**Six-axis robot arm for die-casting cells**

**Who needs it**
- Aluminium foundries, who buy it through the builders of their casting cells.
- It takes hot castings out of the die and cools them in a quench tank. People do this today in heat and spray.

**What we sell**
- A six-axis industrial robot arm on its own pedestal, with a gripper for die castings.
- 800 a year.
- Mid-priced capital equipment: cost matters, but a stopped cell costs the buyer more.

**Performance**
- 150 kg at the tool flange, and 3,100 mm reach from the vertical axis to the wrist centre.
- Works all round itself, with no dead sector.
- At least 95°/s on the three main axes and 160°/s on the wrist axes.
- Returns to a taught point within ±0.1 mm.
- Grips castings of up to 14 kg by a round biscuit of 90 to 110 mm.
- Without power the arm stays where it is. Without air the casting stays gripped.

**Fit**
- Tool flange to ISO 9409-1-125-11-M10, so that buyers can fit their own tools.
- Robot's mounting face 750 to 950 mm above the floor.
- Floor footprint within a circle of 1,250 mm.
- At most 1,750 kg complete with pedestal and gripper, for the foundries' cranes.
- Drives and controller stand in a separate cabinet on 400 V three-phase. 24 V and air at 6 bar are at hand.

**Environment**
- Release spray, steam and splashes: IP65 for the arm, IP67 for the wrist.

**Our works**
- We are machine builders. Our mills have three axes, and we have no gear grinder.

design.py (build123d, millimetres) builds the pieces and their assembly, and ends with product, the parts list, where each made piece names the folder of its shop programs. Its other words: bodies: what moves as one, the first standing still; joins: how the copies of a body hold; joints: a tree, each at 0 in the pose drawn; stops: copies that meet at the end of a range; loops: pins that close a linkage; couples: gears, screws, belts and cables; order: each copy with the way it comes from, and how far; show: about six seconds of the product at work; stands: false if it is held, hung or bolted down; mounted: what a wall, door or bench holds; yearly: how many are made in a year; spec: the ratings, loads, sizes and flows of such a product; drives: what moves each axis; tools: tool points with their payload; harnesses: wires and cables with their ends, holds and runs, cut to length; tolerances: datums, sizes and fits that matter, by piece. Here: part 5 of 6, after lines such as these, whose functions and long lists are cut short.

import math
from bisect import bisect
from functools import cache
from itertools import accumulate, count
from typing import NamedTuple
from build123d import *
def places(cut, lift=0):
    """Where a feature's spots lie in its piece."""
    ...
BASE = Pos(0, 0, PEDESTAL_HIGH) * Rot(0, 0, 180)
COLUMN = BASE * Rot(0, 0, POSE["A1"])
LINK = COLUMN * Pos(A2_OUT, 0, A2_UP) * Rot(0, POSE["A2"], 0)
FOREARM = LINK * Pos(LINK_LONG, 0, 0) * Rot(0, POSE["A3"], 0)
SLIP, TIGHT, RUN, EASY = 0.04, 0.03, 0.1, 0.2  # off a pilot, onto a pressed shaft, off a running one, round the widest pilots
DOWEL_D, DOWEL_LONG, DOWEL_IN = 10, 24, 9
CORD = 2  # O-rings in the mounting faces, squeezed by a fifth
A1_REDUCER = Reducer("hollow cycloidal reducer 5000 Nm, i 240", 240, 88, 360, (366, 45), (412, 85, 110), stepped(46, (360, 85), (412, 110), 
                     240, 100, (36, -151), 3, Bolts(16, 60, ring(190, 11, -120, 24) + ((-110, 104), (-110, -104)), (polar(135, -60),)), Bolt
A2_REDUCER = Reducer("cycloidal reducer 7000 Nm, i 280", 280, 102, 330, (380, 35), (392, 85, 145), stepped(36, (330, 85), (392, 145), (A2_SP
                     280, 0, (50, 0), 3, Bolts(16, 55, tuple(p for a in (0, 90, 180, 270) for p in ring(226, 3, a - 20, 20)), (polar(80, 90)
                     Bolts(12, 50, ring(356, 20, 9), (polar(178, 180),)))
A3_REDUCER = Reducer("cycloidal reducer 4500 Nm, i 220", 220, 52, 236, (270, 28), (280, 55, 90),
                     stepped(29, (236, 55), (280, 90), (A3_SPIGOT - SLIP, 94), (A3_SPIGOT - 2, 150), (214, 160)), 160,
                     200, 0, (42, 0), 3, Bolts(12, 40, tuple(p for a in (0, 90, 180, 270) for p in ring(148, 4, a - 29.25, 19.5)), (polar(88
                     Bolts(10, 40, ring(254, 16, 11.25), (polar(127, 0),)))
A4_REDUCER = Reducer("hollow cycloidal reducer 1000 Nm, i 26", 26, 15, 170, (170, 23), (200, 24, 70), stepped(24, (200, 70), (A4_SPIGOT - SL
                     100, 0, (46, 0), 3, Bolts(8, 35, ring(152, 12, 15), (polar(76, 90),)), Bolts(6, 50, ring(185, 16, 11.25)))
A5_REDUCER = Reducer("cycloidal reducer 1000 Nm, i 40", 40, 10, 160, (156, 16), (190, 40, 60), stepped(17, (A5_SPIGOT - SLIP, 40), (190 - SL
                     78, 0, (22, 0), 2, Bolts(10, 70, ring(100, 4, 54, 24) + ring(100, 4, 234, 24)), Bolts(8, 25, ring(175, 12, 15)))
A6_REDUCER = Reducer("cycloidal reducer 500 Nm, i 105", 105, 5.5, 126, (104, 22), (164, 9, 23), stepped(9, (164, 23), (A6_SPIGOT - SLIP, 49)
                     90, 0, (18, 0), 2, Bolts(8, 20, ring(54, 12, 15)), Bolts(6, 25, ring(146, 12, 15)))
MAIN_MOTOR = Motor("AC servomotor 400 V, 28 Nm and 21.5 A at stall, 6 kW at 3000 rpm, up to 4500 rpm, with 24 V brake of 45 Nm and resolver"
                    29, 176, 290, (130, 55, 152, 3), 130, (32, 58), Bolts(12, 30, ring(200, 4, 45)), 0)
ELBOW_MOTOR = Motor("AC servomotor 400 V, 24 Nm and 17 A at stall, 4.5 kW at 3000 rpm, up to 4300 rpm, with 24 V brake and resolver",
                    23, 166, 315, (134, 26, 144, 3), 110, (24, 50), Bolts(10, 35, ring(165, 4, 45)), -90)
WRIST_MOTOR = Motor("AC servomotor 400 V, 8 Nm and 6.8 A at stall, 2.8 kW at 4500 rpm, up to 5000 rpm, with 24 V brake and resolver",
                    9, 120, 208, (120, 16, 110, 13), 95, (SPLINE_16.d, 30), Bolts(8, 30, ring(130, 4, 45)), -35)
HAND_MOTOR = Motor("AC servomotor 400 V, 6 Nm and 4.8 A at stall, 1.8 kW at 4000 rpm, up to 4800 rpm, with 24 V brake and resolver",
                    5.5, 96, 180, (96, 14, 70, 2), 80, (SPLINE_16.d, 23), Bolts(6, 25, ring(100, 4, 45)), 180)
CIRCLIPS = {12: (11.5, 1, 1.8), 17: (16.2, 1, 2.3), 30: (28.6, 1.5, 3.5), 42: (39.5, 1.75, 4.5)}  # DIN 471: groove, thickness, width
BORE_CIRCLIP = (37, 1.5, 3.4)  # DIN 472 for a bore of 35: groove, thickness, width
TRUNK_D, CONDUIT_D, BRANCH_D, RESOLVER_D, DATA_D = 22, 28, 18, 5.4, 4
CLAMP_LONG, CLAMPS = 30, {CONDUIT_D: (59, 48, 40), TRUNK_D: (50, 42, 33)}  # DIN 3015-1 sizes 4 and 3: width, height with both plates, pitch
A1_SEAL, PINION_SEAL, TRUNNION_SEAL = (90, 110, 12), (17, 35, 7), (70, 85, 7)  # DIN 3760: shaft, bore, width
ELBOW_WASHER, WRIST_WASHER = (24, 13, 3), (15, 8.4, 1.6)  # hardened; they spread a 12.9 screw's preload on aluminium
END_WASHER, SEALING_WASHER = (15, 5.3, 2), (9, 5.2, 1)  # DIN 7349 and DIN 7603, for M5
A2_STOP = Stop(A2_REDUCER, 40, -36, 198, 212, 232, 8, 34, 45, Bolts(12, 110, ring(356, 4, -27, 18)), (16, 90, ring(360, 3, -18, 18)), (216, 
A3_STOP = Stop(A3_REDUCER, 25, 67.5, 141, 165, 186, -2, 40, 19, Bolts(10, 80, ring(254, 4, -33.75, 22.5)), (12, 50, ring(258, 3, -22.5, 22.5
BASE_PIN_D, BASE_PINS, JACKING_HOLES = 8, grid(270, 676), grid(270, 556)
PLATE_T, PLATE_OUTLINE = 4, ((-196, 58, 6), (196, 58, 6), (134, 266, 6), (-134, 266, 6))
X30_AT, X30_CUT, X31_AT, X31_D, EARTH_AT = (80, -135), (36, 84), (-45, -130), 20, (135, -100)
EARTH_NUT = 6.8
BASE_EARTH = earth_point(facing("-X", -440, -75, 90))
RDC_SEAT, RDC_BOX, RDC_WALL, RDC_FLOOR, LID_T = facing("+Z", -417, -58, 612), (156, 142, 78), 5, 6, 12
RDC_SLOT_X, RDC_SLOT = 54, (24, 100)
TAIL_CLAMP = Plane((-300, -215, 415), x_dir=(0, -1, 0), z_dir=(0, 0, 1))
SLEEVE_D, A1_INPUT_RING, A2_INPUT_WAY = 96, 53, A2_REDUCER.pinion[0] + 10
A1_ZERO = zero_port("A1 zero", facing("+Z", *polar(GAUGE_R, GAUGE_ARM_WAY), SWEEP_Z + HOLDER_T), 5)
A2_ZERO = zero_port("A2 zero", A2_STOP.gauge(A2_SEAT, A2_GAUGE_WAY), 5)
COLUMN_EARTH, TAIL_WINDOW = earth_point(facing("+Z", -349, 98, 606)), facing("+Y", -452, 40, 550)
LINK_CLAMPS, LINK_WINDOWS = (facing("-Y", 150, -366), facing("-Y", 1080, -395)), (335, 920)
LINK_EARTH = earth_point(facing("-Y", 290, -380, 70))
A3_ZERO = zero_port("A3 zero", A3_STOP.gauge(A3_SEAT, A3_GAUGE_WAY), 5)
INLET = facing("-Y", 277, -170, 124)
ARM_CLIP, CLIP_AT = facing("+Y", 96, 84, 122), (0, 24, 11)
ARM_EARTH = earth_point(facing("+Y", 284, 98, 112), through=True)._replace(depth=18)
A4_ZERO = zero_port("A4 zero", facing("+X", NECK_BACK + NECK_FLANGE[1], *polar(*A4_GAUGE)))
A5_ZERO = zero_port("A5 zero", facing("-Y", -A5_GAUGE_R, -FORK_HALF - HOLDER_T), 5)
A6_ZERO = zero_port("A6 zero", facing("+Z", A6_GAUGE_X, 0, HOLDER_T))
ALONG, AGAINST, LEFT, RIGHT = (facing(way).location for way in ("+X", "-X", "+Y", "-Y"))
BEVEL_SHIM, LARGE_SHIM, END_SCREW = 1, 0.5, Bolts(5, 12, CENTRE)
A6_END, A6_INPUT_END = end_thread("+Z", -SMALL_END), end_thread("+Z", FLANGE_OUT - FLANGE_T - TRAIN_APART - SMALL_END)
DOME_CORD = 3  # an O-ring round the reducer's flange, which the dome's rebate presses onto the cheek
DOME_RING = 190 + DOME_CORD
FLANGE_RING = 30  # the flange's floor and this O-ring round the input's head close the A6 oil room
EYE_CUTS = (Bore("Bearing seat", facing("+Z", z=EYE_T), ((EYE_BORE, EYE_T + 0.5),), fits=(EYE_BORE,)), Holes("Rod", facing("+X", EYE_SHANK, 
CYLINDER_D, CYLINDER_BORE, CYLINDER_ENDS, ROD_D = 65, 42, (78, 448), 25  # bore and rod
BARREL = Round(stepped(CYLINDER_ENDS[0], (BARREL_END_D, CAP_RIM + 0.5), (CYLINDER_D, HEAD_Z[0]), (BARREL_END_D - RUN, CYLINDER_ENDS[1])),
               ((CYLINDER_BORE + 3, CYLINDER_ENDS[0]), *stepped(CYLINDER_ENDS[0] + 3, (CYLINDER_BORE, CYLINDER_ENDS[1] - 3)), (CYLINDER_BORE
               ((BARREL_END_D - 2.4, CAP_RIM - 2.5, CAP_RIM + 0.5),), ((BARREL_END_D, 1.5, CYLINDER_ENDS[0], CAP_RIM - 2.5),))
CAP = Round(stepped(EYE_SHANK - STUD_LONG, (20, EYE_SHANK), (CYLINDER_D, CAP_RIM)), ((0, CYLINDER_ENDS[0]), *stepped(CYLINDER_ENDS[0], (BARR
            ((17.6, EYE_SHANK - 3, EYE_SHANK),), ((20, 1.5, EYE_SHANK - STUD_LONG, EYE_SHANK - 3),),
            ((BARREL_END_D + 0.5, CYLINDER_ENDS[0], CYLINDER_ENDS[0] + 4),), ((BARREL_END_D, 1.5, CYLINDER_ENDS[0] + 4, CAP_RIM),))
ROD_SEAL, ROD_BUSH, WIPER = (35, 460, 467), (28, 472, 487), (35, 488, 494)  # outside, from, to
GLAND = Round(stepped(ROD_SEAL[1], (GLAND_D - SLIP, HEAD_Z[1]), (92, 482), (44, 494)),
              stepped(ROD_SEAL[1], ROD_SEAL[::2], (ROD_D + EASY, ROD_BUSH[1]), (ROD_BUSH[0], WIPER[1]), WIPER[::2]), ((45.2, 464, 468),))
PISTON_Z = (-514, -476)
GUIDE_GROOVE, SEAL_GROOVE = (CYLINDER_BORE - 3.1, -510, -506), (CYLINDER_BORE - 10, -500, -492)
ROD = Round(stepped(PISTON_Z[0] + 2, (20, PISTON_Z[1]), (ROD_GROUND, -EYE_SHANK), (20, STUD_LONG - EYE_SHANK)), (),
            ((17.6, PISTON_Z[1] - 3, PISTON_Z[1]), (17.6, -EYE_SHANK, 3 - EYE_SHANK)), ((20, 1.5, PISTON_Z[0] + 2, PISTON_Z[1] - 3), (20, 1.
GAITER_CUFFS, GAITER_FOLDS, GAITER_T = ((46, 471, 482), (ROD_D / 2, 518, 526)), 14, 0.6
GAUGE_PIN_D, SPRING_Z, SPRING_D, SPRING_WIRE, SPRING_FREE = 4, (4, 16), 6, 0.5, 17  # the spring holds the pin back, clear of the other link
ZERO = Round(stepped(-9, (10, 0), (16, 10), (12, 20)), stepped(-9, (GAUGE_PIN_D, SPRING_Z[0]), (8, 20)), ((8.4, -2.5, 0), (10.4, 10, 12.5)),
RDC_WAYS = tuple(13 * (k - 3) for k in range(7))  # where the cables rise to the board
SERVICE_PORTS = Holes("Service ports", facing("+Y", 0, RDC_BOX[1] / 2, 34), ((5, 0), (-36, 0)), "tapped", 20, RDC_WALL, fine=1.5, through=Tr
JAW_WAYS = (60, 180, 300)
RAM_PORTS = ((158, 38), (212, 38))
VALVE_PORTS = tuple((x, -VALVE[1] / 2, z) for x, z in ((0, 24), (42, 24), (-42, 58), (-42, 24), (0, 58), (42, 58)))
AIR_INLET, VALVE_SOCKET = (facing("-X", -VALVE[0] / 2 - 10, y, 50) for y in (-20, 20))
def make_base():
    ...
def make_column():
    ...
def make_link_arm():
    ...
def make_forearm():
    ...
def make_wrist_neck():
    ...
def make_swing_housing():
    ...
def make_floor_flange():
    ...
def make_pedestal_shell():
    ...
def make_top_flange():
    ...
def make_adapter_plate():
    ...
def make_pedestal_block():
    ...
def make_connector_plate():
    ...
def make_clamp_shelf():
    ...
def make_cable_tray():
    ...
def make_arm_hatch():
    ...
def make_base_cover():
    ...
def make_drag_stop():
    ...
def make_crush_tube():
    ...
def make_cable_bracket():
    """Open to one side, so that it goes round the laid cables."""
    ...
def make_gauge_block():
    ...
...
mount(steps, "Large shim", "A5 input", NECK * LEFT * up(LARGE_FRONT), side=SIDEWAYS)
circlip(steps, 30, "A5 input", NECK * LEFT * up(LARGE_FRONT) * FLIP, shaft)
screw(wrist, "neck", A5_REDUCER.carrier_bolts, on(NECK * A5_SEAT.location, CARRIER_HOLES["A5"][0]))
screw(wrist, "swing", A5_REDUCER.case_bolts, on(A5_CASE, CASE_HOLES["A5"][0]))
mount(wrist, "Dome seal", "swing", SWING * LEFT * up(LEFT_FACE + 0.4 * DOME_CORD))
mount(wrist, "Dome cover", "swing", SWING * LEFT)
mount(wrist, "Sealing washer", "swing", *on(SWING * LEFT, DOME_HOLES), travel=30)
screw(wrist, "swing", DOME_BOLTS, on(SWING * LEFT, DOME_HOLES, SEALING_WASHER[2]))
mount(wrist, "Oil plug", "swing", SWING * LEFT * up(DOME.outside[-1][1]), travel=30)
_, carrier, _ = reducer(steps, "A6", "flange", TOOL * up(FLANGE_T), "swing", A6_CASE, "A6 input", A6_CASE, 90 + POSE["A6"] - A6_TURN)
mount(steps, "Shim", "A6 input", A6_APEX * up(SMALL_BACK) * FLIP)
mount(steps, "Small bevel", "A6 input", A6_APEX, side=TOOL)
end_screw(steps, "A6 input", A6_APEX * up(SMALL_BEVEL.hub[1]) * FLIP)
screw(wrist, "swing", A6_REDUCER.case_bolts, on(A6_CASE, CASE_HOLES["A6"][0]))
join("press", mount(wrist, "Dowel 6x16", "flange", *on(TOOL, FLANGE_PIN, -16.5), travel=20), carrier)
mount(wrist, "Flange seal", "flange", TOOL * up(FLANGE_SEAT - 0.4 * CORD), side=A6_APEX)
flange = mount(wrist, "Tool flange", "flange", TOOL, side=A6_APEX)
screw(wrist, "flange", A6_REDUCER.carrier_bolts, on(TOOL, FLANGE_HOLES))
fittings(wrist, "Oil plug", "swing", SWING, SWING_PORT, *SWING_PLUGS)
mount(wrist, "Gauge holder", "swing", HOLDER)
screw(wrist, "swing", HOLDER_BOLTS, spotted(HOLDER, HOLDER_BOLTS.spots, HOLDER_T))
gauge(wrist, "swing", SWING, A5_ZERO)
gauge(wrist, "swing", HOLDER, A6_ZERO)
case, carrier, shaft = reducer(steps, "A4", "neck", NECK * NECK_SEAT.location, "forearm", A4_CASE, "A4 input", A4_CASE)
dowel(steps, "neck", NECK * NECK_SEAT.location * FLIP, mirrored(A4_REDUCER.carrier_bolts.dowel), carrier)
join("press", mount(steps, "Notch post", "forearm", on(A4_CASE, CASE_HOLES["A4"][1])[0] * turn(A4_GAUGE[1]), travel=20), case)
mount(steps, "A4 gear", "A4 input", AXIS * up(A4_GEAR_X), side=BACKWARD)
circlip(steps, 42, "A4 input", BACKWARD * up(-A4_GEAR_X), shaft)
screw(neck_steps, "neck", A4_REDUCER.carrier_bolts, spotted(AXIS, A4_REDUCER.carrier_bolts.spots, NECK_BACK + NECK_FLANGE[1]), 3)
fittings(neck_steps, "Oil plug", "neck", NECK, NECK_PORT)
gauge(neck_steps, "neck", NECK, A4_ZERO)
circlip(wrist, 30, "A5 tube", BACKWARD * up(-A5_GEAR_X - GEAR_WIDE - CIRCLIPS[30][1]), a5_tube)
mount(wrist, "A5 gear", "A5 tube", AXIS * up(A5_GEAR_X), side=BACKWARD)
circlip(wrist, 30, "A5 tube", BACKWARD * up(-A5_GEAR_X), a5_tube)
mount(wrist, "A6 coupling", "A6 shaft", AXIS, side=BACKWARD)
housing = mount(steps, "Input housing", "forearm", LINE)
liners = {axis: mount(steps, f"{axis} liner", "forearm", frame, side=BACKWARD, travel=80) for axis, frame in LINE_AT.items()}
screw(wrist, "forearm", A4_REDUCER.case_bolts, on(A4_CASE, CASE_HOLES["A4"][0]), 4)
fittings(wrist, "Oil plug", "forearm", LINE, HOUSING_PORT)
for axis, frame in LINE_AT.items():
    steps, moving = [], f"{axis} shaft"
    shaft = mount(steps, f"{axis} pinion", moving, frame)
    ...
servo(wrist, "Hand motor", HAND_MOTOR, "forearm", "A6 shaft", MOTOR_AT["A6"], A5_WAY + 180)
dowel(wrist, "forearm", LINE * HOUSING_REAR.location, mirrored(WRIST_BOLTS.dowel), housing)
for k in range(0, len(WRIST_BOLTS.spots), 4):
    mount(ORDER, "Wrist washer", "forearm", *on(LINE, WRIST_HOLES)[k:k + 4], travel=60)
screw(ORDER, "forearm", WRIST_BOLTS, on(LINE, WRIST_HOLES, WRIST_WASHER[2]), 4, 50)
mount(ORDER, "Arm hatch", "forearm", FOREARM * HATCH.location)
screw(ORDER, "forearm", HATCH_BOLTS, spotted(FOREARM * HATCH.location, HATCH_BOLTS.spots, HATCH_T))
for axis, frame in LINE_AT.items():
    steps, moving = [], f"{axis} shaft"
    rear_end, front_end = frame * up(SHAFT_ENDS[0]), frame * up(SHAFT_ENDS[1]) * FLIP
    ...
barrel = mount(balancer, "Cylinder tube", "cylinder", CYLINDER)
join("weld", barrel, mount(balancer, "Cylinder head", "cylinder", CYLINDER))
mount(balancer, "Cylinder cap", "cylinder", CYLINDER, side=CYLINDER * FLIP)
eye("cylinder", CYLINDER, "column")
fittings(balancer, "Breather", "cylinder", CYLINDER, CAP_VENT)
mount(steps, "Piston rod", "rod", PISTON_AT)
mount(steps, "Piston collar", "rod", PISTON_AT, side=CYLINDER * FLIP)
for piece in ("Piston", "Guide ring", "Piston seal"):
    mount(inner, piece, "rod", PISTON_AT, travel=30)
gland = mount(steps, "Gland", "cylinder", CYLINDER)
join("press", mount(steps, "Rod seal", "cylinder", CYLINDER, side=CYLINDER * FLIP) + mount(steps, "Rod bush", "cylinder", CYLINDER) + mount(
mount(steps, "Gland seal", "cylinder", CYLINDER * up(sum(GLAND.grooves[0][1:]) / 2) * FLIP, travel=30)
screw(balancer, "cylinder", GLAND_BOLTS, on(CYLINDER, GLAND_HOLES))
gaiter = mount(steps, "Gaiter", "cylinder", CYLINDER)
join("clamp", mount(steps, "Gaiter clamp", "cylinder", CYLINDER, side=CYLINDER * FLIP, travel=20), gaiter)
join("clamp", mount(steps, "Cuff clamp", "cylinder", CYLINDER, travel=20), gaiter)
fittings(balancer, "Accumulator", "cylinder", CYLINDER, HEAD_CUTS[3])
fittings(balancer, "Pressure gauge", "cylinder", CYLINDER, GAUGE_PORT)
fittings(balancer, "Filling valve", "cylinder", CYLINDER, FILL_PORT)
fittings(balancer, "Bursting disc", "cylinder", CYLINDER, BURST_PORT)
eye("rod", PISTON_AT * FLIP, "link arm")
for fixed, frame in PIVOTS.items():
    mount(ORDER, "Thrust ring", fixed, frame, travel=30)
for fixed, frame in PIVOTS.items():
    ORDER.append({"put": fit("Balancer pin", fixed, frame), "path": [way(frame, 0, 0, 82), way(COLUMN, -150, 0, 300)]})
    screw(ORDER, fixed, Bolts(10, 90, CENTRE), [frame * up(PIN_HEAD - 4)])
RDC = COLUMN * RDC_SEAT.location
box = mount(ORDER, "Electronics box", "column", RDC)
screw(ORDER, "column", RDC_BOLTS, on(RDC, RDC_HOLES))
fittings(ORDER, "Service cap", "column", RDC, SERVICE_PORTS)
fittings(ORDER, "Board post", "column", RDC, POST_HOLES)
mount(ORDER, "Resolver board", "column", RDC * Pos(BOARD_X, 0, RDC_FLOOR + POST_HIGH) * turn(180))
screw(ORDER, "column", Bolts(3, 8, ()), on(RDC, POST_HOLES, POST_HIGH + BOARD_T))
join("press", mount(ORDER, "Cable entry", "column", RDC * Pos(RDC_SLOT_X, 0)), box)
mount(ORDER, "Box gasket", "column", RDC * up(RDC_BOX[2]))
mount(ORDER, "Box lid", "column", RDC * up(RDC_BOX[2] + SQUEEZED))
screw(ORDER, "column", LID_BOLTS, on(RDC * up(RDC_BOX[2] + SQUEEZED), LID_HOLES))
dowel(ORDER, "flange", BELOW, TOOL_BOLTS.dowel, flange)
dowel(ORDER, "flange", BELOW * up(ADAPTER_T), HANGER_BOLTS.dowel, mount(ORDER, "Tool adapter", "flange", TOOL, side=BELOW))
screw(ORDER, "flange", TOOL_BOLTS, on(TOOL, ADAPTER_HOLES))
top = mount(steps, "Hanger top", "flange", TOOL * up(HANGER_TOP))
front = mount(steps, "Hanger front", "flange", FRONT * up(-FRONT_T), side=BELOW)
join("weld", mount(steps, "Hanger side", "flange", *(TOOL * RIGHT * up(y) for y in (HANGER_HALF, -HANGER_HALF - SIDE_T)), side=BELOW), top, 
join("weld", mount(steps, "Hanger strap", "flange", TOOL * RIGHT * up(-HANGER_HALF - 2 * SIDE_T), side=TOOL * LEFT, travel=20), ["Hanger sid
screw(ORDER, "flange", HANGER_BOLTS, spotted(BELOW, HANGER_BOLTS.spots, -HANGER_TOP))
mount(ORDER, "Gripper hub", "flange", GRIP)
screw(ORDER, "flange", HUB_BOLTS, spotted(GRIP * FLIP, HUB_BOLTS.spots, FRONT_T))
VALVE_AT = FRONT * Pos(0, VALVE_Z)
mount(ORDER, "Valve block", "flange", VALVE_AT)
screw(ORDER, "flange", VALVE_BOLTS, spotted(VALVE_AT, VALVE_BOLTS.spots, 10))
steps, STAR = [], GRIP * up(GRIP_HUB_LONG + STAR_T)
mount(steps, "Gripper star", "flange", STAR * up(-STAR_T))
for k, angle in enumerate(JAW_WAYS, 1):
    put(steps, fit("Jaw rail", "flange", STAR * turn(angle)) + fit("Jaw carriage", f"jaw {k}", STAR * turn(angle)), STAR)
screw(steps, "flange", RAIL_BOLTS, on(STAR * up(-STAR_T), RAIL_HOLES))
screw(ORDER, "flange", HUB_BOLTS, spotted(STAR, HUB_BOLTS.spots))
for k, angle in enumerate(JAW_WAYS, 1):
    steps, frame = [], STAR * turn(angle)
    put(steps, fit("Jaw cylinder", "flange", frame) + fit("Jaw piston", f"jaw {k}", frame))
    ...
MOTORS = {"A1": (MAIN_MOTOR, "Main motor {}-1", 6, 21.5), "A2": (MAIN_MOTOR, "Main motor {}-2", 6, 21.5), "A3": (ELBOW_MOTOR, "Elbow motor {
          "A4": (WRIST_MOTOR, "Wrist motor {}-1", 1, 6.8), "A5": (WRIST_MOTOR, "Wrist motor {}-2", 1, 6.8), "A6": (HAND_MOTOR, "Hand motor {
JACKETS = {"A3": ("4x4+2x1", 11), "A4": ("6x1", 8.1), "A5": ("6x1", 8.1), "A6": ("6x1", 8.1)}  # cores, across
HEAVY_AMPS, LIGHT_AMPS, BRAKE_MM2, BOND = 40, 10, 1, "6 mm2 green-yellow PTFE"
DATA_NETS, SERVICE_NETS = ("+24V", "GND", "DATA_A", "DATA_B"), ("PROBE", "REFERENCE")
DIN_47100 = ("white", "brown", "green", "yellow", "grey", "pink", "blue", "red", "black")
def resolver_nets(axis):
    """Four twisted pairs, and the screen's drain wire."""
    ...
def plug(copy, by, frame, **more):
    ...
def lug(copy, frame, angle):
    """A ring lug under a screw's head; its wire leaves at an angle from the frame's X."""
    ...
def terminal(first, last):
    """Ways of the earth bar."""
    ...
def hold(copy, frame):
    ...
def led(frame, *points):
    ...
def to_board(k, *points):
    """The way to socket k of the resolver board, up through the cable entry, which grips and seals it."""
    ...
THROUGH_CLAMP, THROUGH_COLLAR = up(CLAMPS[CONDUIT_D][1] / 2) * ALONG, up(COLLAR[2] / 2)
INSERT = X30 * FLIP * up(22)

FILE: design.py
ENDS = {"X30 heavy": plug("Motor cable-1", "heavy-duty 9", INSERT * Pos(0, 12), drawn="Motor socket-1", amps=HEAVY_AMPS, mm2=6),
        "X30 light": plug("Motor cable-1", "heavy-duty 24", INSERT * Pos(0, -12), drawn="Motor socket-1", amps=LIGHT_AMPS, mm2=2.5),
        "X31": plug("Data cable-1", "M17 4", X31 * FLIP * up(22), drawn="Data socket-1"), "J7": {"board": "Resolver board-1", "ref": "J7"}, "bar": terminal(1, 6),
        "jackets": {"by": "strip", "body": "column", "at": point(COLUMN, -110, -116, 512), "along": way(COLUMN * AGAINST)}}
CABLES = [{"kind": "2x2x0.14 screened robot cable", "d": DATA_D, "from": "X31", "to": "J7", "cores": [[net, str(n), str(n), colour, 0.2] for n, (net, colour) in enumerate(zip(DATA_NETS, DIN_47100), 1)]}]
WIRES, PINS = [], {end: count(1) for end in ("X30 heavy", "X30 light", "bar", "jackets")}
for k, (name, frame, port, angle) in enumerate((("column", COLUMN, COLUMN_EARTH, -10), ("link arm", LINK, LINK_EARTH, 210), ("forearm", FOREARM, ARM_EARTH, 100)), 1):
    ENDS[f"{name} earth"] = lug(f"Screw M8x12-{k}", frame * port.face.location, angle)
    WIRES.append(["PE", f"bar.{next(PINS['bar'])}", f"{name} earth.1", BOND])
for k, (axis, (motor, copy, mm2, amps)) in enumerate(MOTORS.items(), 1):
    power, signal = (MOTOR_AT[axis] * mouth for mouth in sockets(motor))
    ENDS |= {f"XM{k}": plug(copy.format("housing"), "M23 6" if amps > LIGHT_AMPS else "M17 6", power, keyed="label and length", mm2=mm2),
             f"XP{k}": plug(copy.format("housing"), "M12 12", signal, keyed="label and length"),
             f"J{k}": {"board": "Resolver board-1", "ref": f"J{k}", "keyed": "its own way in the cable entry"}}
    phases, earth = ("X30 heavy", "bar") if amps > LIGHT_AMPS else ("X30 light", "X30 light")
    brake_amps = 2 if motor is MAIN_MOTOR else 1
    leads = ((f"{axis}_U", phases, mm2, "brown", amps), (f"{axis}_V", phases, mm2, "black", amps), ("PE", earth, mm2, "green-yellow", 0),
             (f"{axis}_BRAKE_P", "X30 light", BRAKE_MM2, "red", brake_amps), (f"{axis}_BRAKE_N", "X30 light", BRAKE_MM2, "blue", brake_amps), (f"{axis}_W", phases, mm2, "grey", amps))
    cores = []
    for n, (net, source, size, colour, load) in enumerate(leads, 1):
        end, pin = ("jackets", next(PINS["jackets"])) if axis in JACKETS else (f"XM{k}", n)
        WIRES.append([net, f"{source}.{next(PINS[source])}", f"{end}.{pin}", f"{size:g} mm2 {colour} PTFE 600 V", load])
        cores.append([net, str(pin), str(n), f"{colour} {size:g} mm2", load])
    if axis in JACKETS:
        CABLES.append({"kind": f"{JACKETS[axis][0]} screened PTFE robot cable 600 V", "d": JACKETS[axis][1], "from": "jackets", "to": f"XM{k}", "cores": cores})
    CABLES.append({"kind": "4x2x0.14+1x0.14 screened robot cable, twisted pairs", "d": RESOLVER_D, "from": f"J{k}", "to": f"XP{k}",
                   "cores": [[net, str(n), str(n), colour, 0.05] for n, (net, colour) in enumerate(zip(resolver_nets(axis), DIN_47100), 1)]})
for end in ("X30 heavy", "X30 light", "X31", "XM4", "XP4", "XM5", "XP5", "XM6", "XP6"):
    ENDS[end]["after"] = ENDS[end]["on"]
HARNESSES = [{
    "name": "Cable set", "after": BEFORE_CABLES, "ends": ENDS, "cables": CABLES, "wires": WIRES,
    "holds": {"base": hold("Trunk clamp-1", SHELF * up(CLAMPS[TRUNK_D][1] / 2) * ALONG), "A1": hold("Trunk collar-1", A1_COLLAR * THROUGH_COLLAR),
              "tail": hold("Conduit clamp-1", COLUMN * TAIL_CLAMP.location * THROUGH_CLAMP), "shoulder": hold("Conduit clamp-2", LINK * LINK_CLAMPS[0].location * THROUGH_CLAMP),
              "elbow": hold("Conduit clamp-3", LINK * LINK_CLAMPS[1].location * THROUGH_CLAMP), "inlet": hold("Conduit collar-1", FOREARM * INLET.location * THROUGH_COLLAR),
              "fork": hold(None, FOREARM * INLET.location * up(-70)), "arm": hold("Branch clip-1", FOREARM * ARM_CLIP.location * Pos(*CLIP_AT) * ALONG),
              **{f"entry {k}": hold("Cable entry-1", RDC * Pos(RDC_SLOT_X, y, RDC_FLOOR / 2)) for k, y in enumerate(RDC_WAYS, 1)}},
    "runs": [["X30 heavy", 150, "base"], ["X30 light", 140, "base"], ["X31", 175, "base"], ["bar", 105, "base"],
             {"via": ["base", 1645, *led(BASE, (-160, 110, 85), (-20, 215, 45), (170, 150, 25), (215, -30, 20), (130, -170, 18), (20, -110, 18), (0, 0, 90), (0, 0, 230)), "A1"], "cover": "braid"},
             {"via": ["A1", 100, "XM1"], "cover": "spiral"}, {"via": ["A1", 380, *led(COLUMN, (25, -5, 580), (110, -12, 640), (195, 0, 660)), "XM2"], "cover": "spiral"},
             ["A1", 635, *to_board(7, (5, 45, 545), (-70, 110, 530), (-250, 110, 530), (-350, 10, 530))],
             ["A1", 490, *led(COLUMN, (5, 55, 560), (-70, 105, 570), (-200, 102, 590), (-275, 88, 612)), "column earth"],
             ["XP1", 500, *to_board(1, (-46, -60, 550), (-90, -105, 555), (-330, -100, 545))],
             ["XP2", 800, *to_board(2, (205, 0, 625), (110, -25, 615), (0, -95, 600), (-90, -115, 585), (-260, -105, 560), (-340, -84, 545))],
             {"via": ["A1", 265, *led(COLUMN, (5, -50, 555), (-35, -108, 530)), "jackets", 275, *led(COLUMN, (-210, -118, 480), (-285, -155, 445)), "tail"], "cover": "sleeve"},
             *(["tail", 280 + 10 * k, *to_board(k, (-305, -150, 448), (-335, RDC_WAYS[k - 1] - 75, 490))] for k in (3, 4, 5, 6)),
             {"via": ["tail", 950, *led(COLUMN, (-220, -370, 445), (50, -395, 480), (290, -392, 590)), "shoulder", 960, *led(LINK, (335, -365, 0), (620, -325, 0), (920, -385, 0)), "elbow",
                      720, *led(LINK, (1250, -420, 15), (1410, -420, -70), (1420, -380, -220), (1385, -280, -295)), "inlet"], "cover": "spiral"},
             ["shoulder", 155, "link arm earth"], ["inlet", 88, "fork"], ["fork", 320, *led(FOREARM, (255, 25, 70), (262, 65, 20)), "forearm earth"],
             *(["fork", length, *led(FOREARM, (330, -35, 105), (520, -45, 75)), end] for end, length in (("XM6", 450), ("XP6", 465))),
             *(["fork", length, *led(FOREARM, (245, 25, 70), (225, y - 20, -20), (165, y, -90)), end] for end, y, length in (("XM3", 101, 425), ("XP3", 57, 430))),
             {"via": ["fork", 350, *led(FOREARM, (240, 20, 72), (190, 75, 62), (145, 95, 88)), "arm"], "cover": "sleeve"},
             *(["arm", length, *led(FOREARM, (0, 95, 92), (-110, y, 90)), end] for end, y, length in (("XM4", 30, 380), ("XP4", 55, 370), ("XM5", 105, 330), ("XP5", 130, 350)))],
}]
STUD = EARTH * up(-PLATE_T) * FLIP
for name, one, other, *run in (("Socket earth lead", plug("Motor socket-1", "ferrule", INSERT * Pos(0, 36)), lug("Screw M8x25-1", STUD, 90), 185, *led(BASE, (-400, 95, 185), (-445, 112, 175))),
                               ("Bar earth lead", terminal(7, 7), lug("Screw M8x25-1", STUD * up(1), 200), 170),
                               ("Base earth lead", terminal(0, 0), lug("Screw M8x12-4", BASE * BASE_EARTH.face.location, 0), 170, *led(BASE, (-370, -10, 90)))):
    HARNESSES.append({"name": name, "after": "Earth bar-1", "ends": {"a": one, "b": other}, "wires": [["PE", "a.1", "b.1", "10 mm2 green-yellow flex"]], "runs": [["a", *run, "b"]]})
for k, (port, (angle, spot), length) in enumerate(zip(VALVE_PORTS, ((angle, spot) for angle in JAW_WAYS for spot in RAM_PORTS), (150, 160, 275, 325, 380, 420))):
    ends = {"valve": plug("Valve block-1", "fitting", VALVE_AT * Pos(*port) * RIGHT), "jaw": plug(f"Jaw cylinder-{k // 2 + 1}", "fitting", STAR * turn(angle) * Pos(*spot, 12) * FLIP)}
    HARNESSES.append({"name": f"Air hose {k + 1}", "ends": ends, "runs": [{"via": ["valve", length, "jaw"], "cover": "braid"}],
                      "cables": [{"kind": "PTFE hose 6x4 black", "d": 6, "from": "valve", "to": "jaw"}]})
for k, (frame, signal, length) in enumerate(zip(on(RDC, SERVICE_PORTS, -6), SERVICE_NETS, (135, 80)), 1):
    ends = {"socket": plug(f"Service cap-{k}", "solder 3", frame * FLIP), "board": {"board": "Resolver board-1", "ref": f"J{7 + k}", "keyed": "length"}}
    wires = [[net, f"board.{n}", f"socket.{n}", f"0.14 mm2 {colour}", 0.02] for n, (net, colour) in enumerate((("+3V3", "red"), (signal, "white"), ("GND", "black")), 1)]
    HARNESSES.append({"name": f"Service lead {k}", "after": "Cable entry-1", "ends": ends, "wires": wires, "runs": [["socket", length, "board"]]})
VALVE_CORES = [[net, str(n), str(n), colour, amps] for n, (net, colour, amps) in enumerate((("JAW_1", "brown", 0.05), ("JAW_2", "white", 0.05), ("JAW_0V", "blue", 0.15), ("JAW_3", "black", 0.05)), 1)]
for name, port, by, length, cable in (("Air supply", AIR_INLET, "fitting", 70, {"kind": "PU hose 8x6 black", "d": 8}),
                                      ("Valve cable", VALVE_SOCKET, "M12 4", 30, {"kind": "4x0.34 robot cable", "d": 5.2, "cores": VALVE_CORES})):
    frame = VALVE_AT * port.location
    ends = {"valve": plug("Valve block-1", by, frame), "cell": {"by": "open", "body": "flange", "at": point(frame, 0, 0, 70), "out": way(frame * FLIP)}}
    HARNESSES.append({"name": name, "ends": ends, "runs": [["valve", length, "cell"]], "cables": [{**cable, "from": "valve", "to": "cell"}]})


def copies(name, piece):
    return [place * piece for place in AT[name]]


if __name__ == "__main__":
    assembly = Compound(children=[
        *copies("Floor flange", make_floor_flange()),  # Floor flange
        *copies("Pedestal shell", make_pedestal_shell()),  # Pedestal shell
        *copies("Top flange", make_top_flange()),  # Top flange
        *copies("Pedestal block", make_pedestal_block()),  # Pedestal block
        *copies("Adapter plate", make_adapter_plate()),  # Adapter plate
        *copies("Locating pin", make_dowel(BASE_PIN_D, 40)),  # Locating pin
        *copies("Flat-sided pin", make_flat_pin()),  # Flat-sided pin
        *copies("Cable tray", make_cable_tray()),  # Cable tray
        *copies("Base", make_base()),  # Base
        *copies("Hold-down washer", tube(44, 25, 0, 4)),  # Hold-down washer
        *copies("Hold-down bolt", make_hold_down_bolt()),  # Hold-down bolt
        *copies("A1 shaft seal", make_shaft_seal(*A1_SEAL)),  # A1 shaft seal
        *copies("Trunk clamp", make_clamp(TRUNK_D)),  # Trunk clamp
        *copies("Screw M6x60", make_screw(6, 60)),  # Screw M6x60
        *copies("Connector plate", make_connector_plate()),  # Connector plate
        *copies("Clamp shelf", make_clamp_shelf()),  # Clamp shelf
        *copies("Earth bar", make_earth_bar()),  # Earth bar
        *copies("Screw M4x20", make_screw(4, 20)),  # Screw M4x20
        *copies("Motor socket", make_motor_socket()),  # Motor socket
        *copies("Motor cable", make_motor_cable()),  # Motor cable
        *copies("Screw M4x8", make_screw(4, 8)),  # Screw M4x8
        *copies("Data socket", make_data_socket()),  # Data socket
        *copies("Data socket nut", make_nut(X31_D, 26, 5)),  # Data socket nut
        *copies("Screw M8x25", make_screw(8, 25)),  # Screw M8x25
        *copies("Earth nut", make_nut(8, 13, EARTH_NUT)),  # Earth nut
        *copies("Screw M6x12", make_screw(6, 12)),  # Screw M6x12
        *copies("Data cable", make_data_cable()),  # Data cable
        *copies("Crush tube", make_crush_tube()),  # Crush tube
        *copies("Drag stop", make_drag_stop()),  # Drag stop
        *copies("Base cover", make_base_cover()),  # Base cover
        *copies("Screw M8x20", make_screw(8, 20)),  # Screw M8x20
        *copies("Gauge block", make_gauge_block()),  # Gauge block
        *copies("Notch post", make_notch_post()),  # Notch post
        *copies("Screw M8x30", make_screw(8, 30)),  # Screw M8x30
        *copies("Zero cartridge", make_zero_cartridge()),  # Zero cartridge
        *copies("Gauge spring", make_gauge_spring()),  # Gauge spring
        *copies("Gauge pin", make_gauge_pin()),  # Gauge pin
        *copies("Gauge clip", make_gauge_clip()),  # Gauge clip
        *copies("Gauge cap", make_gauge_cap()),  # Gauge cap
        *copies("Dowel", make_dowel(DOWEL_D, DOWEL_LONG)),  # Dowel
        *copies("A1 reducer case", make_reducer_case("A1")),  # A1 reducer case
        *copies("A1 reducer carrier", make_reducer_carrier("A1")),  # A1 reducer carrier
        *copies("A1 reducer input", make_reducer_input("A1")),  # A1 reducer input
        *copies("A1 reducer crank", make_reducer_crank("A1")),  # A1 reducer crank
        *copies("A1 reducer disc", make_reducer_disc("A1")),  # A1 reducer disc
        *copies("A1 main bearing", make_reducer_bearing("A1")),  # A1 main bearing
        *copies("A1 lip seal", make_reducer_seal("A1")),  # A1 lip seal
        *copies("A1 case seal", make_o_ring(case_seal(A1_REDUCER)[0])),  # A1 case seal
        *copies("Screw M12x45", make_screw(12, 45)),  # Screw M12x45
        *copies("Oil plug", make_oil_plug()),  # Oil plug
        *copies("A1 input seal", make_o_ring(A1_INPUT_RING)),  # A1 input seal

        *copies("Column", make_column()),  # Column
        *copies("Screw M16x60", make_screw(16, 60)),  # Screw M16x60
        *copies("Centre tube", make_centre_tube()),  # Centre tube
        *copies("Centre tube seal", make_o_ring(SLEEVE_D - 0.8 * CORD)),  # Centre tube seal
        *copies("Cable sleeve", make_cable_sleeve()),  # Cable sleeve
        *copies("Screw M8x12", make_screw(8, 12)),  # Screw M8x12
        *copies("Standoff", make_standoff()),  # Standoff
        *copies("Cable bracket", make_cable_bracket()),  # Cable bracket
        *copies("Trunk collar", make_collar(TRUNK_D)),  # Trunk collar
        *copies("Screw M6x40", make_screw(6, 40)),  # Screw M6x40
        *copies("Conduit clamp", make_clamp(CONDUIT_D)),  # Conduit clamp
        *copies("Buffer", make_buffer()),  # Buffer
        *copies("A2 reducer case", make_reducer_case("A2")),  # A2 reducer case
        *copies("A2 reducer carrier", make_reducer_carrier("A2")),  # A2 reducer carrier
        *copies("A2 reducer input", make_reducer_input("A2")),  # A2 reducer input
        *copies("A2 reducer crank", make_reducer_crank("A2")),  # A2 reducer crank
        *copies("A2 reducer disc", make_reducer_disc("A2")),  # A2 reducer disc
        *copies("A2 main bearing", make_reducer_bearing("A2")),  # A2 main bearing
        *copies("A2 lip seal", make_reducer_seal("A2")),  # A2 lip seal
        *copies("A2 case seal", make_o_ring(case_seal(A2_REDUCER)[0])),  # A2 case seal
        *copies("A2 stop", make_a2_stop()),  # A2 stop
        *copies("Dowel 16x90", make_dowel(*A2_STOP.dowel[:2])),  # Dowel 16x90
        *copies("Notch stud", make_notch_stud()),  # Notch stud
        *copies("Screw M16x55", make_screw(16, 55)),  # Screw M16x55
        *copies("Main motor housing", make_motor_housing(MAIN_MOTOR)),  # Main motor housing
        *copies("Main motor stator", make_motor_stator(MAIN_MOTOR)),  # Main motor stator
        *copies("Main motor brake", make_motor_brake(MAIN_MOTOR)),  # Main motor brake
        *copies("Main motor resolver", make_motor_resolver(MAIN_MOTOR)),  # Main motor resolver
        *copies("Main motor rotor", make_motor_rotor(MAIN_MOTOR)),  # Main motor rotor
        *copies("Main motor seal", make_o_ring(MAIN_MOTOR.pilot + 4)),  # Main motor seal
        *copies("Main motor ball cage", make_motor_ball_cage(MAIN_MOTOR)),  # Main motor ball cage
        *copies("Screw M12x30", make_screw(12, 30)),  # Screw M12x30
        *copies("Link arm", make_link_arm()),  # Link arm
        *copies("Screw M12x50", make_screw(12, 50)),  # Screw M12x50
        *copies("Screw M12x110", make_screw(12, 110)),  # Screw M12x110
        *copies("A3 reducer case", make_reducer_case("A3")),  # A3 reducer case
        *copies("A3 reducer carrier", make_reducer_carrier("A3")),  # A3 reducer carrier
        *copies("A3 reducer input", make_reducer_input("A3")),  # A3 reducer input
        *copies("A3 reducer crank", make_reducer_crank("A3")),  # A3 reducer crank
        *copies("A3 reducer disc", make_reducer_disc("A3")),  # A3 reducer disc
        *copies("A3 main bearing", make_reducer_bearing("A3")),  # A3 main bearing
        *copies("A3 lip seal", make_reducer_seal("A3")),  # A3 lip seal
        *copies("A3 case seal", make_o_ring(case_seal(A3_REDUCER)[0])),  # A3 case seal
        *copies("A3 stop", make_a3_stop()),  # A3 stop
        *copies("Dowel 12x50", make_dowel(*A3_STOP.dowel[:2])),  # Dowel 12x50
        *copies("Screw M10x40", make_screw(10, 40)),  # Screw M10x40
        *copies("Screw M10x80", make_screw(10, 80)),  # Screw M10x80
        *copies("Forearm", make_forearm()),  # Forearm
        *copies("Elbow washer", make_washer(*ELBOW_WASHER)),  # Elbow washer
        *copies("Screw M12x40", make_screw(12, 40)),  # Screw M12x40
        *copies("Elbow motor housing", make_motor_housing(ELBOW_MOTOR)),  # Elbow motor housing
        *copies("Elbow motor stator", make_motor_stator(ELBOW_MOTOR)),  # Elbow motor stator
        *copies("Elbow motor brake", make_motor_brake(ELBOW_MOTOR)),  # Elbow motor brake
        *copies("Elbow motor resolver", make_motor_resolver(ELBOW_MOTOR)),  # Elbow motor resolver
        *copies("Elbow motor rotor", make_motor_rotor(ELBOW_MOTOR)),  # Elbow motor rotor
        *copies("Elbow motor seal", make_o_ring(ELBOW_MOTOR.pilot + 4)),  # Elbow motor seal
        *copies("Elbow motor ball cage", make_motor_ball_cage(ELBOW_MOTOR)),  # Elbow motor ball cage
        *copies("Screw M10x35", make_screw(10, 35)),  # Screw M10x35
        *copies("Conduit collar", make_collar(CONDUIT_D)),  # Conduit collar
        *copies("Screw M6x45", make_screw(6, 45)),  # Screw M6x45
        *copies("Branch clip", make_branch_clip()),  # Branch clip
        *copies("A6 shaft", make_a6_shaft()),  # A6 shaft
        *copies("Bearing 5901 inner", make_bearing("5901", "inner")),  # Bearing 5901 inner
        *copies("Bearing 5901 cage", make_bearing("5901", "cage")),  # Bearing 5901 cage
        *copies("Bearing 5901 outer", make_bearing("5901", "outer")),  # Bearing 5901 outer
        *copies("Shim", make_washer(16, 12 + RUN, BEVEL_SHIM)),  # Shim
        *copies("End washer", make_washer(*END_WASHER)),  # End washer
        *copies("Small bevel", make_small_bevel()),  # Small bevel
        *copies("Circlip 12", make_circlip(12)),  # Circlip 12
        *copies("A5 tube", make_a5_tube()),  # A5 tube
        *copies("Bearing 6006 inner", make_bearing("6006", "inner")),  # Bearing 6006 inner
        *copies("Bearing 6006 outer", make_bearing("6006", "outer")),  # Bearing 6006 outer
        *copies("Bevel spacer", make_bevel_spacer()),  # Bevel spacer
        *copies("Large bevel", make_large_bevel()),  # Large bevel
        *copies("Circlip 30", make_circlip(30)),  # Circlip 30
        *copies("Wrist neck", make_wrist_neck()),  # Wrist neck
        *copies("Wave washer 55", make_wave_washer(55)),  # Wave washer 55
        *copies("End cap", make_end_cap()),  # End cap
        *copies("Swing housing", make_swing_housing()),  # Swing housing
        *copies("Trunnion seal", make_shaft_seal(*TRUNNION_SEAL)),  # Trunnion seal
        *copies("Bearing 61814 inner", make_bearing("61814", "inner")),  # Bearing 61814 inner
        *copies("Bearing 61814 outer", make_bearing("61814", "outer")),  # Bearing 61814 outer
        *copies("Cartridge", make_cartridge()),  # Cartridge
        *copies("Bearing 6001 inner", make_bearing("6001", "inner")),  # Bearing 6001 inner
        *copies("Bearing 6001 outer", make_bearing("6001", "outer")),  # Bearing 6001 outer
        *copies("Cross shaft", make_cross_shaft()),  # Cross shaft
        *copies("Wave washer 28", make_wave_washer(28)),  # Wave washer 28
        *copies("Screw M5x20", make_screw(5, 20)),  # Screw M5x20
        *copies("Train gear", make_train_gear()),  # Train gear
        *copies("Idler stud", make_idler_stud()),  # Idler stud
        *copies("Idler", make_idler()),  # Idler
        *copies("Train gasket", make_train_gasket()),  # Train gasket
        *copies("Train cover", make_train_cover()),  # Train cover
        *copies("Screw M5x16", make_screw(5, 16)),  # Screw M5x16
        *copies("A5 reducer case", make_reducer_case("A5")),  # A5 reducer case
        *copies("A5 reducer carrier", make_reducer_carrier("A5")),  # A5 reducer carrier
        *copies("A5 reducer input", make_reducer_input("A5")),  # A5 reducer input
        *copies("A5 reducer crank", make_reducer_crank("A5")),  # A5 reducer crank
        *copies("A5 reducer disc", make_reducer_disc("A5")),  # A5 reducer disc
        *copies("A5 main bearing", make_reducer_bearing("A5")),  # A5 main bearing
        *copies("A5 lip seal", make_reducer_seal("A5")),  # A5 lip seal
        *copies("A5 case seal", make_o_ring(case_seal(A5_REDUCER)[0])),  # A5 case seal
        *copies("Large shim", make_washer(38, 30 + RUN, LARGE_SHIM)),  # Large shim
        *copies("Screw M10x70", make_screw(10, 70)),  # Screw M10x70
        *copies("Dome cover", make_dome_cover()),  # Dome cover
        *copies("Dome seal", make_o_ring(DOME_RING, DOME_CORD)),  # Dome seal
        *copies("Sealing washer", make_washer(*SEALING_WASHER)),  # Sealing washer
        *copies("Screw M5x30", make_screw(5, 30)),  # Screw M5x30
        *copies("A6 reducer case", make_reducer_case("A6")),  # A6 reducer case
        *copies("A6 reducer carrier", make_reducer_carrier("A6")),  # A6 reducer carrier
        *copies("A6 reducer input", make_reducer_input("A6")),  # A6 reducer input
        *copies("A6 reducer crank", make_reducer_crank("A6")),  # A6 reducer crank
        *copies("A6 reducer disc", make_reducer_disc("A6")),  # A6 reducer disc
        *copies("A6 main bearing", make_reducer_bearing("A6")),  # A6 main bearing
        *copies("A6 lip seal", make_reducer_seal("A6")),  # A6 lip seal
        *copies("A6 case seal", make_o_ring(case_seal(A6_REDUCER)[0])),  # A6 case seal
        *copies("Screw M6x25", make_screw(6, 25)),  # Screw M6x25
        *copies("Dowel 6x16", make_dowel(6, 16)),  # Dowel 6x16
        *copies("Tool flange", make_tool_flange()),  # Tool flange
        *copies("Flange seal", make_o_ring(FLANGE_RING)),  # Flange seal
        *copies("Gauge holder", make_gauge_holder()),  # Gauge holder
        *copies("A4 reducer case", make_reducer_case("A4")),  # A4 reducer case
        *copies("A4 reducer carrier", make_reducer_carrier("A4")),  # A4 reducer carrier
        *copies("A4 reducer input", make_reducer_input("A4")),  # A4 reducer input
        *copies("A4 reducer crank", make_reducer_crank("A4")),  # A4 reducer crank
        *copies("A4 reducer disc", make_reducer_disc("A4")),  # A4 reducer disc
        *copies("A4 main bearing", make_reducer_bearing("A4")),  # A4 main bearing
        *copies("A4 lip seal", make_reducer_seal("A4")),  # A4 lip seal
        *copies("A4 case seal", make_o_ring(case_seal(A4_REDUCER)[0])),  # A4 case seal
        *copies("A4 gear", make_a4_gear()),  # A4 gear
        *copies("Circlip 42", make_circlip(42)),  # Circlip 42
        *copies("Screw M8x35", make_screw(8, 35)),  # Screw M8x35
        *copies("A5 gear", make_a5_gear()),  # A5 gear
        *copies("A6 coupling", make_a6_coupling()),  # A6 coupling
        *copies("Input housing", make_input_housing()),  # Input housing
        *copies("A4 liner", make_a4_liner()),  # A4 liner
        *copies("A5 liner", make_a5_liner()),  # A5 liner
        *copies("Bore circlip 35", make_bore_circlip()),  # Bore circlip 35
        *copies("Screw M6x50", make_screw(6, 50)),  # Screw M6x50
        *copies("A4 pinion", make_a4_pinion()),  # A4 pinion
        *copies("Bearing 6003 inner", make_bearing("6003", "inner")),  # Bearing 6003 inner
        *copies("Bearing 6003 outer", make_bearing("6003", "outer")),  # Bearing 6003 outer
        *copies("A4 spacer", make_a4_spacer()),  # A4 spacer
        *copies("Circlip 17", make_circlip(17)),  # Circlip 17
        *copies("Pinion seal", make_shaft_seal(*PINION_SEAL)),  # Pinion seal
        *copies("A5 pinion", make_a5_pinion()),  # A5 pinion
        *copies("A5 spacer", make_a5_spacer()),  # A5 spacer
        *copies("Hand motor housing", make_motor_housing(HAND_MOTOR)),  # Hand motor housing
        *copies("Hand motor stator", make_motor_stator(HAND_MOTOR)),  # Hand motor stator
        *copies("Hand motor brake", make_motor_brake(HAND_MOTOR)),  # Hand motor brake
        *copies("Hand motor resolver", make_motor_resolver(HAND_MOTOR)),  # Hand motor resolver
        *copies("Hand motor rotor", make_motor_rotor(HAND_MOTOR)),  # Hand motor rotor
        *copies("Hand motor seal", make_o_ring(HAND_MOTOR.pilot + 4)),  # Hand motor seal
        *copies("Hand motor ball cage", make_motor_ball_cage(HAND_MOTOR)),  # Hand motor ball cage
        *copies("Wrist washer", make_washer(*WRIST_WASHER)),  # Wrist washer
        *copies("Screw M8x100", make_screw(8, 100)),  # Screw M8x100
        *copies("Arm hatch", make_arm_hatch()),  # Arm hatch
        *copies("Screw M5x12", make_screw(5, 12)),  # Screw M5x12
        *copies("Shaft tube", make_shaft_tube()),  # Shaft tube
        *copies("Shaft neck", make_shaft_neck()),  # Shaft neck
        *copies("Rear hub", make_rear_hub()),  # Rear hub
        *copies("Shaft hub", make_shaft_hub()),  # Shaft hub
        *copies("Wrist motor housing", make_motor_housing(WRIST_MOTOR)),  # Wrist motor housing
        *copies("Wrist motor stator", make_motor_stator(WRIST_MOTOR)),  # Wrist motor stator
        *copies("Wrist motor brake", make_motor_brake(WRIST_MOTOR)),  # Wrist motor brake
        *copies("Wrist motor resolver", make_motor_resolver(WRIST_MOTOR)),  # Wrist motor resolver
        *copies("Wrist motor rotor", make_motor_rotor(WRIST_MOTOR)),  # Wrist motor rotor
        *copies("Wrist motor seal", make_o_ring(WRIST_MOTOR.pilot + 4)),  # Wrist motor seal
        *copies("Wrist motor ball cage", make_motor_ball_cage(WRIST_MOTOR)),  # Wrist motor ball cage
        *copies("Cylinder tube", make_cylinder_tube()),  # Cylinder tube
        *copies("Cylinder cap", make_cylinder_cap()),  # Cylinder cap
        *copies("Balancer eye", make_balancer_eye()),  # Balancer eye
        *copies("Bearing GE40 inner", make_bearing("GE40", "inner")),  # Bearing GE40 inner
        *copies("Bearing GE40 outer", make_bearing("GE40", "outer")),  # Bearing GE40 outer
        *copies("Cylinder head", make_cylinder_head()),  # Cylinder head
        *copies("Piston rod", make_piston_rod()),  # Piston rod
        *copies("Piston collar", make_piston_collar()),  # Piston collar
        *copies("Piston", make_piston()),  # Piston
        *copies("Piston seal", make_piston_seal()),  # Piston seal
        *copies("Guide ring", make_guide_ring()),  # Guide ring
        *copies("Gland", make_gland()),  # Gland
        *copies("Rod seal", tube(ROD_SEAL[0], ROD_D - 1.2, *ROD_SEAL[1:])),  # Rod seal
        *copies("Rod bush", tube(ROD_BUSH[0] + TIGHT, ROD_D + SLIP, *ROD_BUSH[1:])),  # Rod bush
        *copies("Wiper", make_wiper()),  # Wiper
        *copies("Gland seal", make_o_ring(GLAND.grooves[0][0] + 2.4, 3)),  # Gland seal
        *copies("Gaiter", make_gaiter()),  # Gaiter
        *copies("Gaiter clamp", make_gaiter_clamp(*GAITER_CUFFS[0])),  # Gaiter clamp
        *copies("Cuff clamp", make_gaiter_clamp(*GAITER_CUFFS[1])),  # Cuff clamp
        *copies("Accumulator", make_accumulator()),  # Accumulator
        *copies("Pressure gauge", make_pressure_gauge()),  # Pressure gauge
        *copies("Filling valve", make_filling_valve()),  # Filling valve
        *copies("Bursting disc", make_bursting_disc()),  # Bursting disc
        *copies("Breather", make_breather()),  # Breather
        *copies("Thrust ring", make_thrust_ring()),  # Thrust ring
        *copies("Balancer pin", make_balancer_pin()),  # Balancer pin
        *copies("Screw M10x90", make_screw(10, 90)),  # Screw M10x90
        *copies("Electronics box", make_electronics_box()),  # Electronics box
        *copies("Screw M6x16", make_screw(6, 16)),  # Screw M6x16
        *copies("Cable entry", make_cable_entry()),  # Cable entry
        *copies("Service cap", make_service_cap()),  # Service cap
        *copies("Board post", make_board_post()),  # Board post
        *copies("Resolver board", make_resolver_board()),  # Resolver board
        *copies("Screw M3x8", make_screw(3, 8)),  # Screw M3x8
        *copies("Box gasket", make_box_gasket()),  # Box gasket
        *copies("Box lid", make_box_lid()),  # Box lid
        *copies("Screw M4x16", make_screw(4, 16)),  # Screw M4x16
        *copies("Tool adapter", make_tool_adapter()),  # Tool adapter
        *copies("Screw M10x45", make_screw(10, 45)),  # Screw M10x45
        *copies("Hanger top", make_hanger_top()),  # Hanger top
        *copies("Hanger front", make_hanger_front()),  # Hanger front
        *copies("Hanger side", make_hanger_side()),  # Hanger side
        *copies("Hanger strap", make_hanger_strap()),  # Hanger strap
        *copies("Gripper hub", make_gripper_hub()),  # Gripper hub
        *copies("Valve block", make_valve_block()),  # Valve block
        *copies("Screw M6x20", make_screw(6, 20)),  # Screw M6x20
        *copies("Gripper star", make_gripper_star()),  # Gripper star
        *copies("Jaw rail", make_jaw_rail()),  # Jaw rail
        *copies("Jaw carriage", make_jaw_carriage()),  # Jaw carriage
        *copies("Jaw cylinder", make_jaw_cylinder()),  # Jaw cylinder
        *copies("Jaw piston", make_jaw_piston()),  # Jaw piston
        *copies("Jaw", make_jaw()),  # Jaw
        *copies("Screw M6x70", make_screw(6, 70)),  # Screw M6x70
        *copies("Screw M3x30", make_screw(3, 30)),  # Screw M3x30
    ])

# ---------------------------------------------------------------- Pieces
ORANGE, BLACK, GREY, BARE, BLACKENED = "#ff6a00 paint", "#1c1c1e paint", "#b4b6b8 paint", "steel", "blackened steel"
MADE = (
    ("ductile iron", BLACK, ("Base",)),
    ("ductile iron", ORANGE, ("Column", "Link arm", "Wrist neck", "Swing housing")),
    ("aluminium A356", ORANGE, ("Forearm",)),
    ("aluminium 6061-T6", ORANGE, ("Input housing", "Dome cover", "Arm hatch")),
    ("aluminium 6061-T6", BLACK, ("Train cover", "Electronics box", "Box lid", "Tool adapter", "Gripper hub", "Gripper star")),
    ("mild steel S235", BLACK, ("Floor flange", "Pedestal shell", "Top flange", "Pedestal block", "Connector plate", "Clamp shelf", "Cable tray", "Cable bracket", "Gauge block", "Gauge holder",
                                "Hanger top", "Hanger front", "Hanger side", "Hanger strap")),
    ("mild steel S235", "#26262e paint", ("Adapter plate",)),
    ("structural steel S355", GREY, ("Base cover",)),
    ("structural steel S355", BLACKENED, ("Crush tube",)),
    ("structural steel S355", ORANGE, ("A2 stop", "A3 stop")),
    ("structural steel S355", BLACK, ("Cylinder tube", "Cylinder head", "Balancer eye", "Gland")),
    ("alloy steel 42CrMo4", BLACK, ("Cylinder cap",)),
    ("case-hardening steel 16MnCr5", BARE, ("Small bevel", "Large bevel", "Train gear", "Idler", "A4 gear", "A5 gear", "A4 pinion", "A5 pinion")),
    ("alloy steel 42CrMo4", BARE, ("A5 tube", "A6 shaft", "Cross shaft", "Idler stud", "Balancer pin", "Thrust ring")),
    ("tool steel O1", BARE, ("Gauge pin",)),
    ("alloy steel 42CrMo4", BLACKENED, ("Tool flange", "Drag stop", "Jaw", "Notch stud", "Notch post")),
    ("alloy steel 42CrMo4", "chrome", ("Piston rod",)),
    ("steel C45", BARE, ("Cartridge", "A6 coupling", "A4 spacer", "A5 spacer", "A4 liner", "A5 liner", "Bevel spacer", "Centre tube")),
    ("structural steel S355", BARE, ("Shaft tube", "Shaft neck", "Shaft hub", "Rear hub")),
    ("cast iron", BARE, ("Piston", "Piston collar")),
    ("stainless steel 303", "stainless steel", ("Zero cartridge",)),
    ("acetal (POM)", "black plastic", ("Cable sleeve",)),
    ("rubber NBR", "black rubber", ("Train gasket", "Box gasket")),
    ("FR4", "green plastic", ("Resolver board",)),
)
PIECES = {name: {"folder": name.lower().replace(" ", "_"), "material": material, "finish": finish} for material, finish, names in MADE for name in names}


def thread(male, d, pitch, z0, z1, frame=Location()):
    return [{"male": male, "d": d, "pitch": pitch, "from": point(frame, 0, 0, z0), "to": point(frame, 0, 0, z1)}]


def threads(cuts):
    return [t for cut in cuts if getattr(cut, "kind", "") == "tapped" for place in places(cut) for t in thread(False, cut.d, cut.pitch, 0, -cut.depth, place)]


def buy(name, sold_as, finish, grams, material="steel", **more):
    PIECES[name] = {"bought": sold_as, "finish": finish, "material": material, **{k: v for k, v in dict(more, grams=round(grams, 1)).items() if v}}


def buy_o_ring(name, mean, cord=CORD, material="rubber NBR"):
    PIECES[name] = {"bought": f"ORING {mean - cord:g}x{cord:g}", "material": material}


for name, shape in (("Zero cartridge", ZERO), ("Cylinder tube", BARREL), ("Cylinder cap", CAP), ("Piston rod", ROD)):
    PIECES[name]["threads"] = [t for male, rows in ((True, shape.threads), (False, shape.bore_threads)) for row in rows for t in thread(male, *row)]
for name, cuts in (("Column", (A1_ZERO, A2_ZERO)), ("Forearm", (A3_ZERO,)), ("Wrist neck", (A4_ZERO,)), ("Swing housing", (A5_ZERO,)), ("Gauge holder", (A6_ZERO,)), ("Balancer eye", EYE_CUTS)):
    PIECES[name]["threads"] = threads(cuts)
PIECES["Piston"]["threads"] = thread(False, 20, 1.5, PISTON_Z[0], SEAL_GROOVE[2])

for axis, gear in REDUCERS.items():
    grams = 1000 * gear.kg
    buy(f"{axis} reducer case", gear.name, BLACK, 0.3 * grams, threads=threads(CASE_HOLES[axis]))
    buy(f"{axis} reducer carrier", gear.name, BLACK, 0.53 * grams, threads=threads(CARRIER_HOLES[axis]))
    for part, share in (("reducer input", 0), ("reducer crank", 0.012), ("reducer disc", 0.034), ("main bearing", 0.02)):
        buy(f"{axis} {part}", gear.name, BARE, share * grams)
    buy(f"{axis} lip seal", gear.name, "black rubber", 0.002 * grams, "rubber FKM")
    buy(f"{axis} case seal", gear.name, "black rubber", 0, "rubber NBR")
PIECES["A6 reducer input"]["threads"] = threads((A6_INPUT_END,))
for name, motor in (("Main motor", MAIN_MOTOR), ("Elbow motor", ELBOW_MOTOR), ("Wrist motor", WRIST_MOTOR), ("Hand motor", HAND_MOTOR)):
    buy(f"{name} housing", motor.name, BLACK, 400 * motor.kg, "aluminium")
    for part, finish, grams in (("stator", "copper", 300 * motor.kg), ("rotor", BARE, 190 * motor.kg), ("brake", BARE, 90 * motor.kg), ("resolver", "copper", 150), ("ball cage", BARE, 55)):
        buy(f"{name} {part}", motor.name, finish, grams)
    buy(f"{name} seal", motor.name, "black rubber", 0, "rubber NBR")

PIECES |= {name: {"bought": "ISO4762 M{}x{}".format(*size), "finish": BLACKENED} for name, size in SCREWS.items()}
PIECES |= {"Hold-down bolt": {"bought": "ISO4017 M24x80"}, "Hold-down washer": {"bought": "ISO7089 M24"}, "Earth nut": {"bought": "ISO4032 M8"},
           "Locating pin": {"bought": f"ISO2338 {BASE_PIN_D}x40"}, "Dowel": {"bought": f"ISO2338 {DOWEL_D}x{DOWEL_LONG}"}, "Dowel 6x16": {"bought": "ISO2338 6x16"}}
for d, long, _ in (A2_STOP.dowel, A3_STOP.dowel):
    buy(f"Dowel {d}x{long}", f"hardened dowel pin ISO 8734 {d} m6 x {long}", BARE, 0)
buy("Flat-sided pin", f"flat-sided locating pin {BASE_PIN_D} x 40", BARE, 14)
buy("Elbow washer", "hardened washer EN 14399-6, M12", BLACKENED, 7.5)
buy("Wrist washer", "washer ISO 7092 M8, 300 HV", BLACKENED, 1.5)
for bore, free, force in ((28, 3.4, 40), (55, 4.5, 180)):
    buy(f"Wave washer {bore}", f"wave spring washer for a bearing of {bore}, {free} high when free, {force} N", BLACKENED, 0, "spring steel", flexible=True)
for part in ("inner", "outer"):
    PIECES |= {f"Bearing {size} {part}": {"bought": f"BEARING {size}"} for size in ("6001", "6003")}
    buy(f"Bearing 6006 {part}", "deep-groove ball bearing 6006 C3, 30 x 55 x 13", BARE, 58)
    buy(f"Bearing 61814 {part}", "sealed deep-groove ball bearing 61814, 70 x 90 x 10", BARE, 70)
    buy(f"Bearing GE40 {part}", "spherical plain bearing GE 40 UK-2RS, 40 x 62 x 28, sealed and maintenance-free", BARE, 0)
for part in ("inner", "cage", "outer"):
    buy(f"Bearing 5901 {part}", "needle roller and three-point ball bearing NKIB 5901, 12 x 24 x 17.5", BARE, 0)
for d, (_, thick, wide) in CIRCLIPS.items():
    buy(f"Circlip {d}", f"external circlip DIN 471 {d} x {thick:g}", BLACKENED, 0.02 * d * thick * wide, "spring steel", flexible=True)
for name, size, bore, grams in (("Trunk", 3, TRUNK_D, 55), ("Conduit", 4, CONDUIT_D, 70)):
    buy(f"{name} clamp", f"two-piece cable clamp DIN 3015 size {size} with plates, lined to bore {bore}", "black plastic", grams, "PP")
buy("Branch clip", f"rubber-lined pipe clip DIN 3016, {BRANCH_D} x 15", "black rubber", 12)
buy("Trunk collar", f"split cable clamp flange, bore {TRUNK_D}", "black plastic", 120, "PA6")
buy("Conduit collar", f"split conduit clamp flange, bore {CONDUIT_D}", "#e4e4e4 plastic", 115, "PA6")
buy("Bore circlip 35", f"bore circlip DIN 472 35 x {BORE_CIRCLIP[1]}", BLACKENED, 3.5, "spring steel", flexible=True)
buy("End washer", "thick washer DIN 7349, {1} x {0} x {2}".format(*END_WASHER), BLACKENED, 2.4)
buy("Sealing washer", "flat sealing ring DIN 7603 A 5 x 9 x 1", "copper", 0.4, "copper")
for name, size, grams in (("Pinion seal", PINION_SEAL, 9), ("Trunnion seal", TRUNNION_SEAL, 22), ("A1 shaft seal", A1_SEAL, 70)):
    buy(name, "rotary shaft seal DIN 3760 A {} x {} x {}, FKM".format(*size), "black rubber", grams, "rubber FKM")
buy("Shim", f"shim ring 12 x 16 x {BEVEL_SHIM}, picked from 0.6 to 1.4", BARE, 0.7)
buy("Large shim", f"shim ring 30 x 38 x {LARGE_SHIM}, picked in pairs from 0.1 to 0.9", BARE, 1.7)
buy("Gauge spring", f"compression spring {SPRING_WIRE} x {SPRING_D} x {SPRING_FREE} free", "stainless steel", 0.2, "stainless steel")
buy("Gauge clip", "E-clip DIN 6799 3.2", BLACKENED, 0.1, "spring steel", flexible=True)
buy("Gauge cap", "protective screw cap M12 x 1", "black plastic", 1.5, "PA6", threads=thread(False, 12, 1, 10, 21))
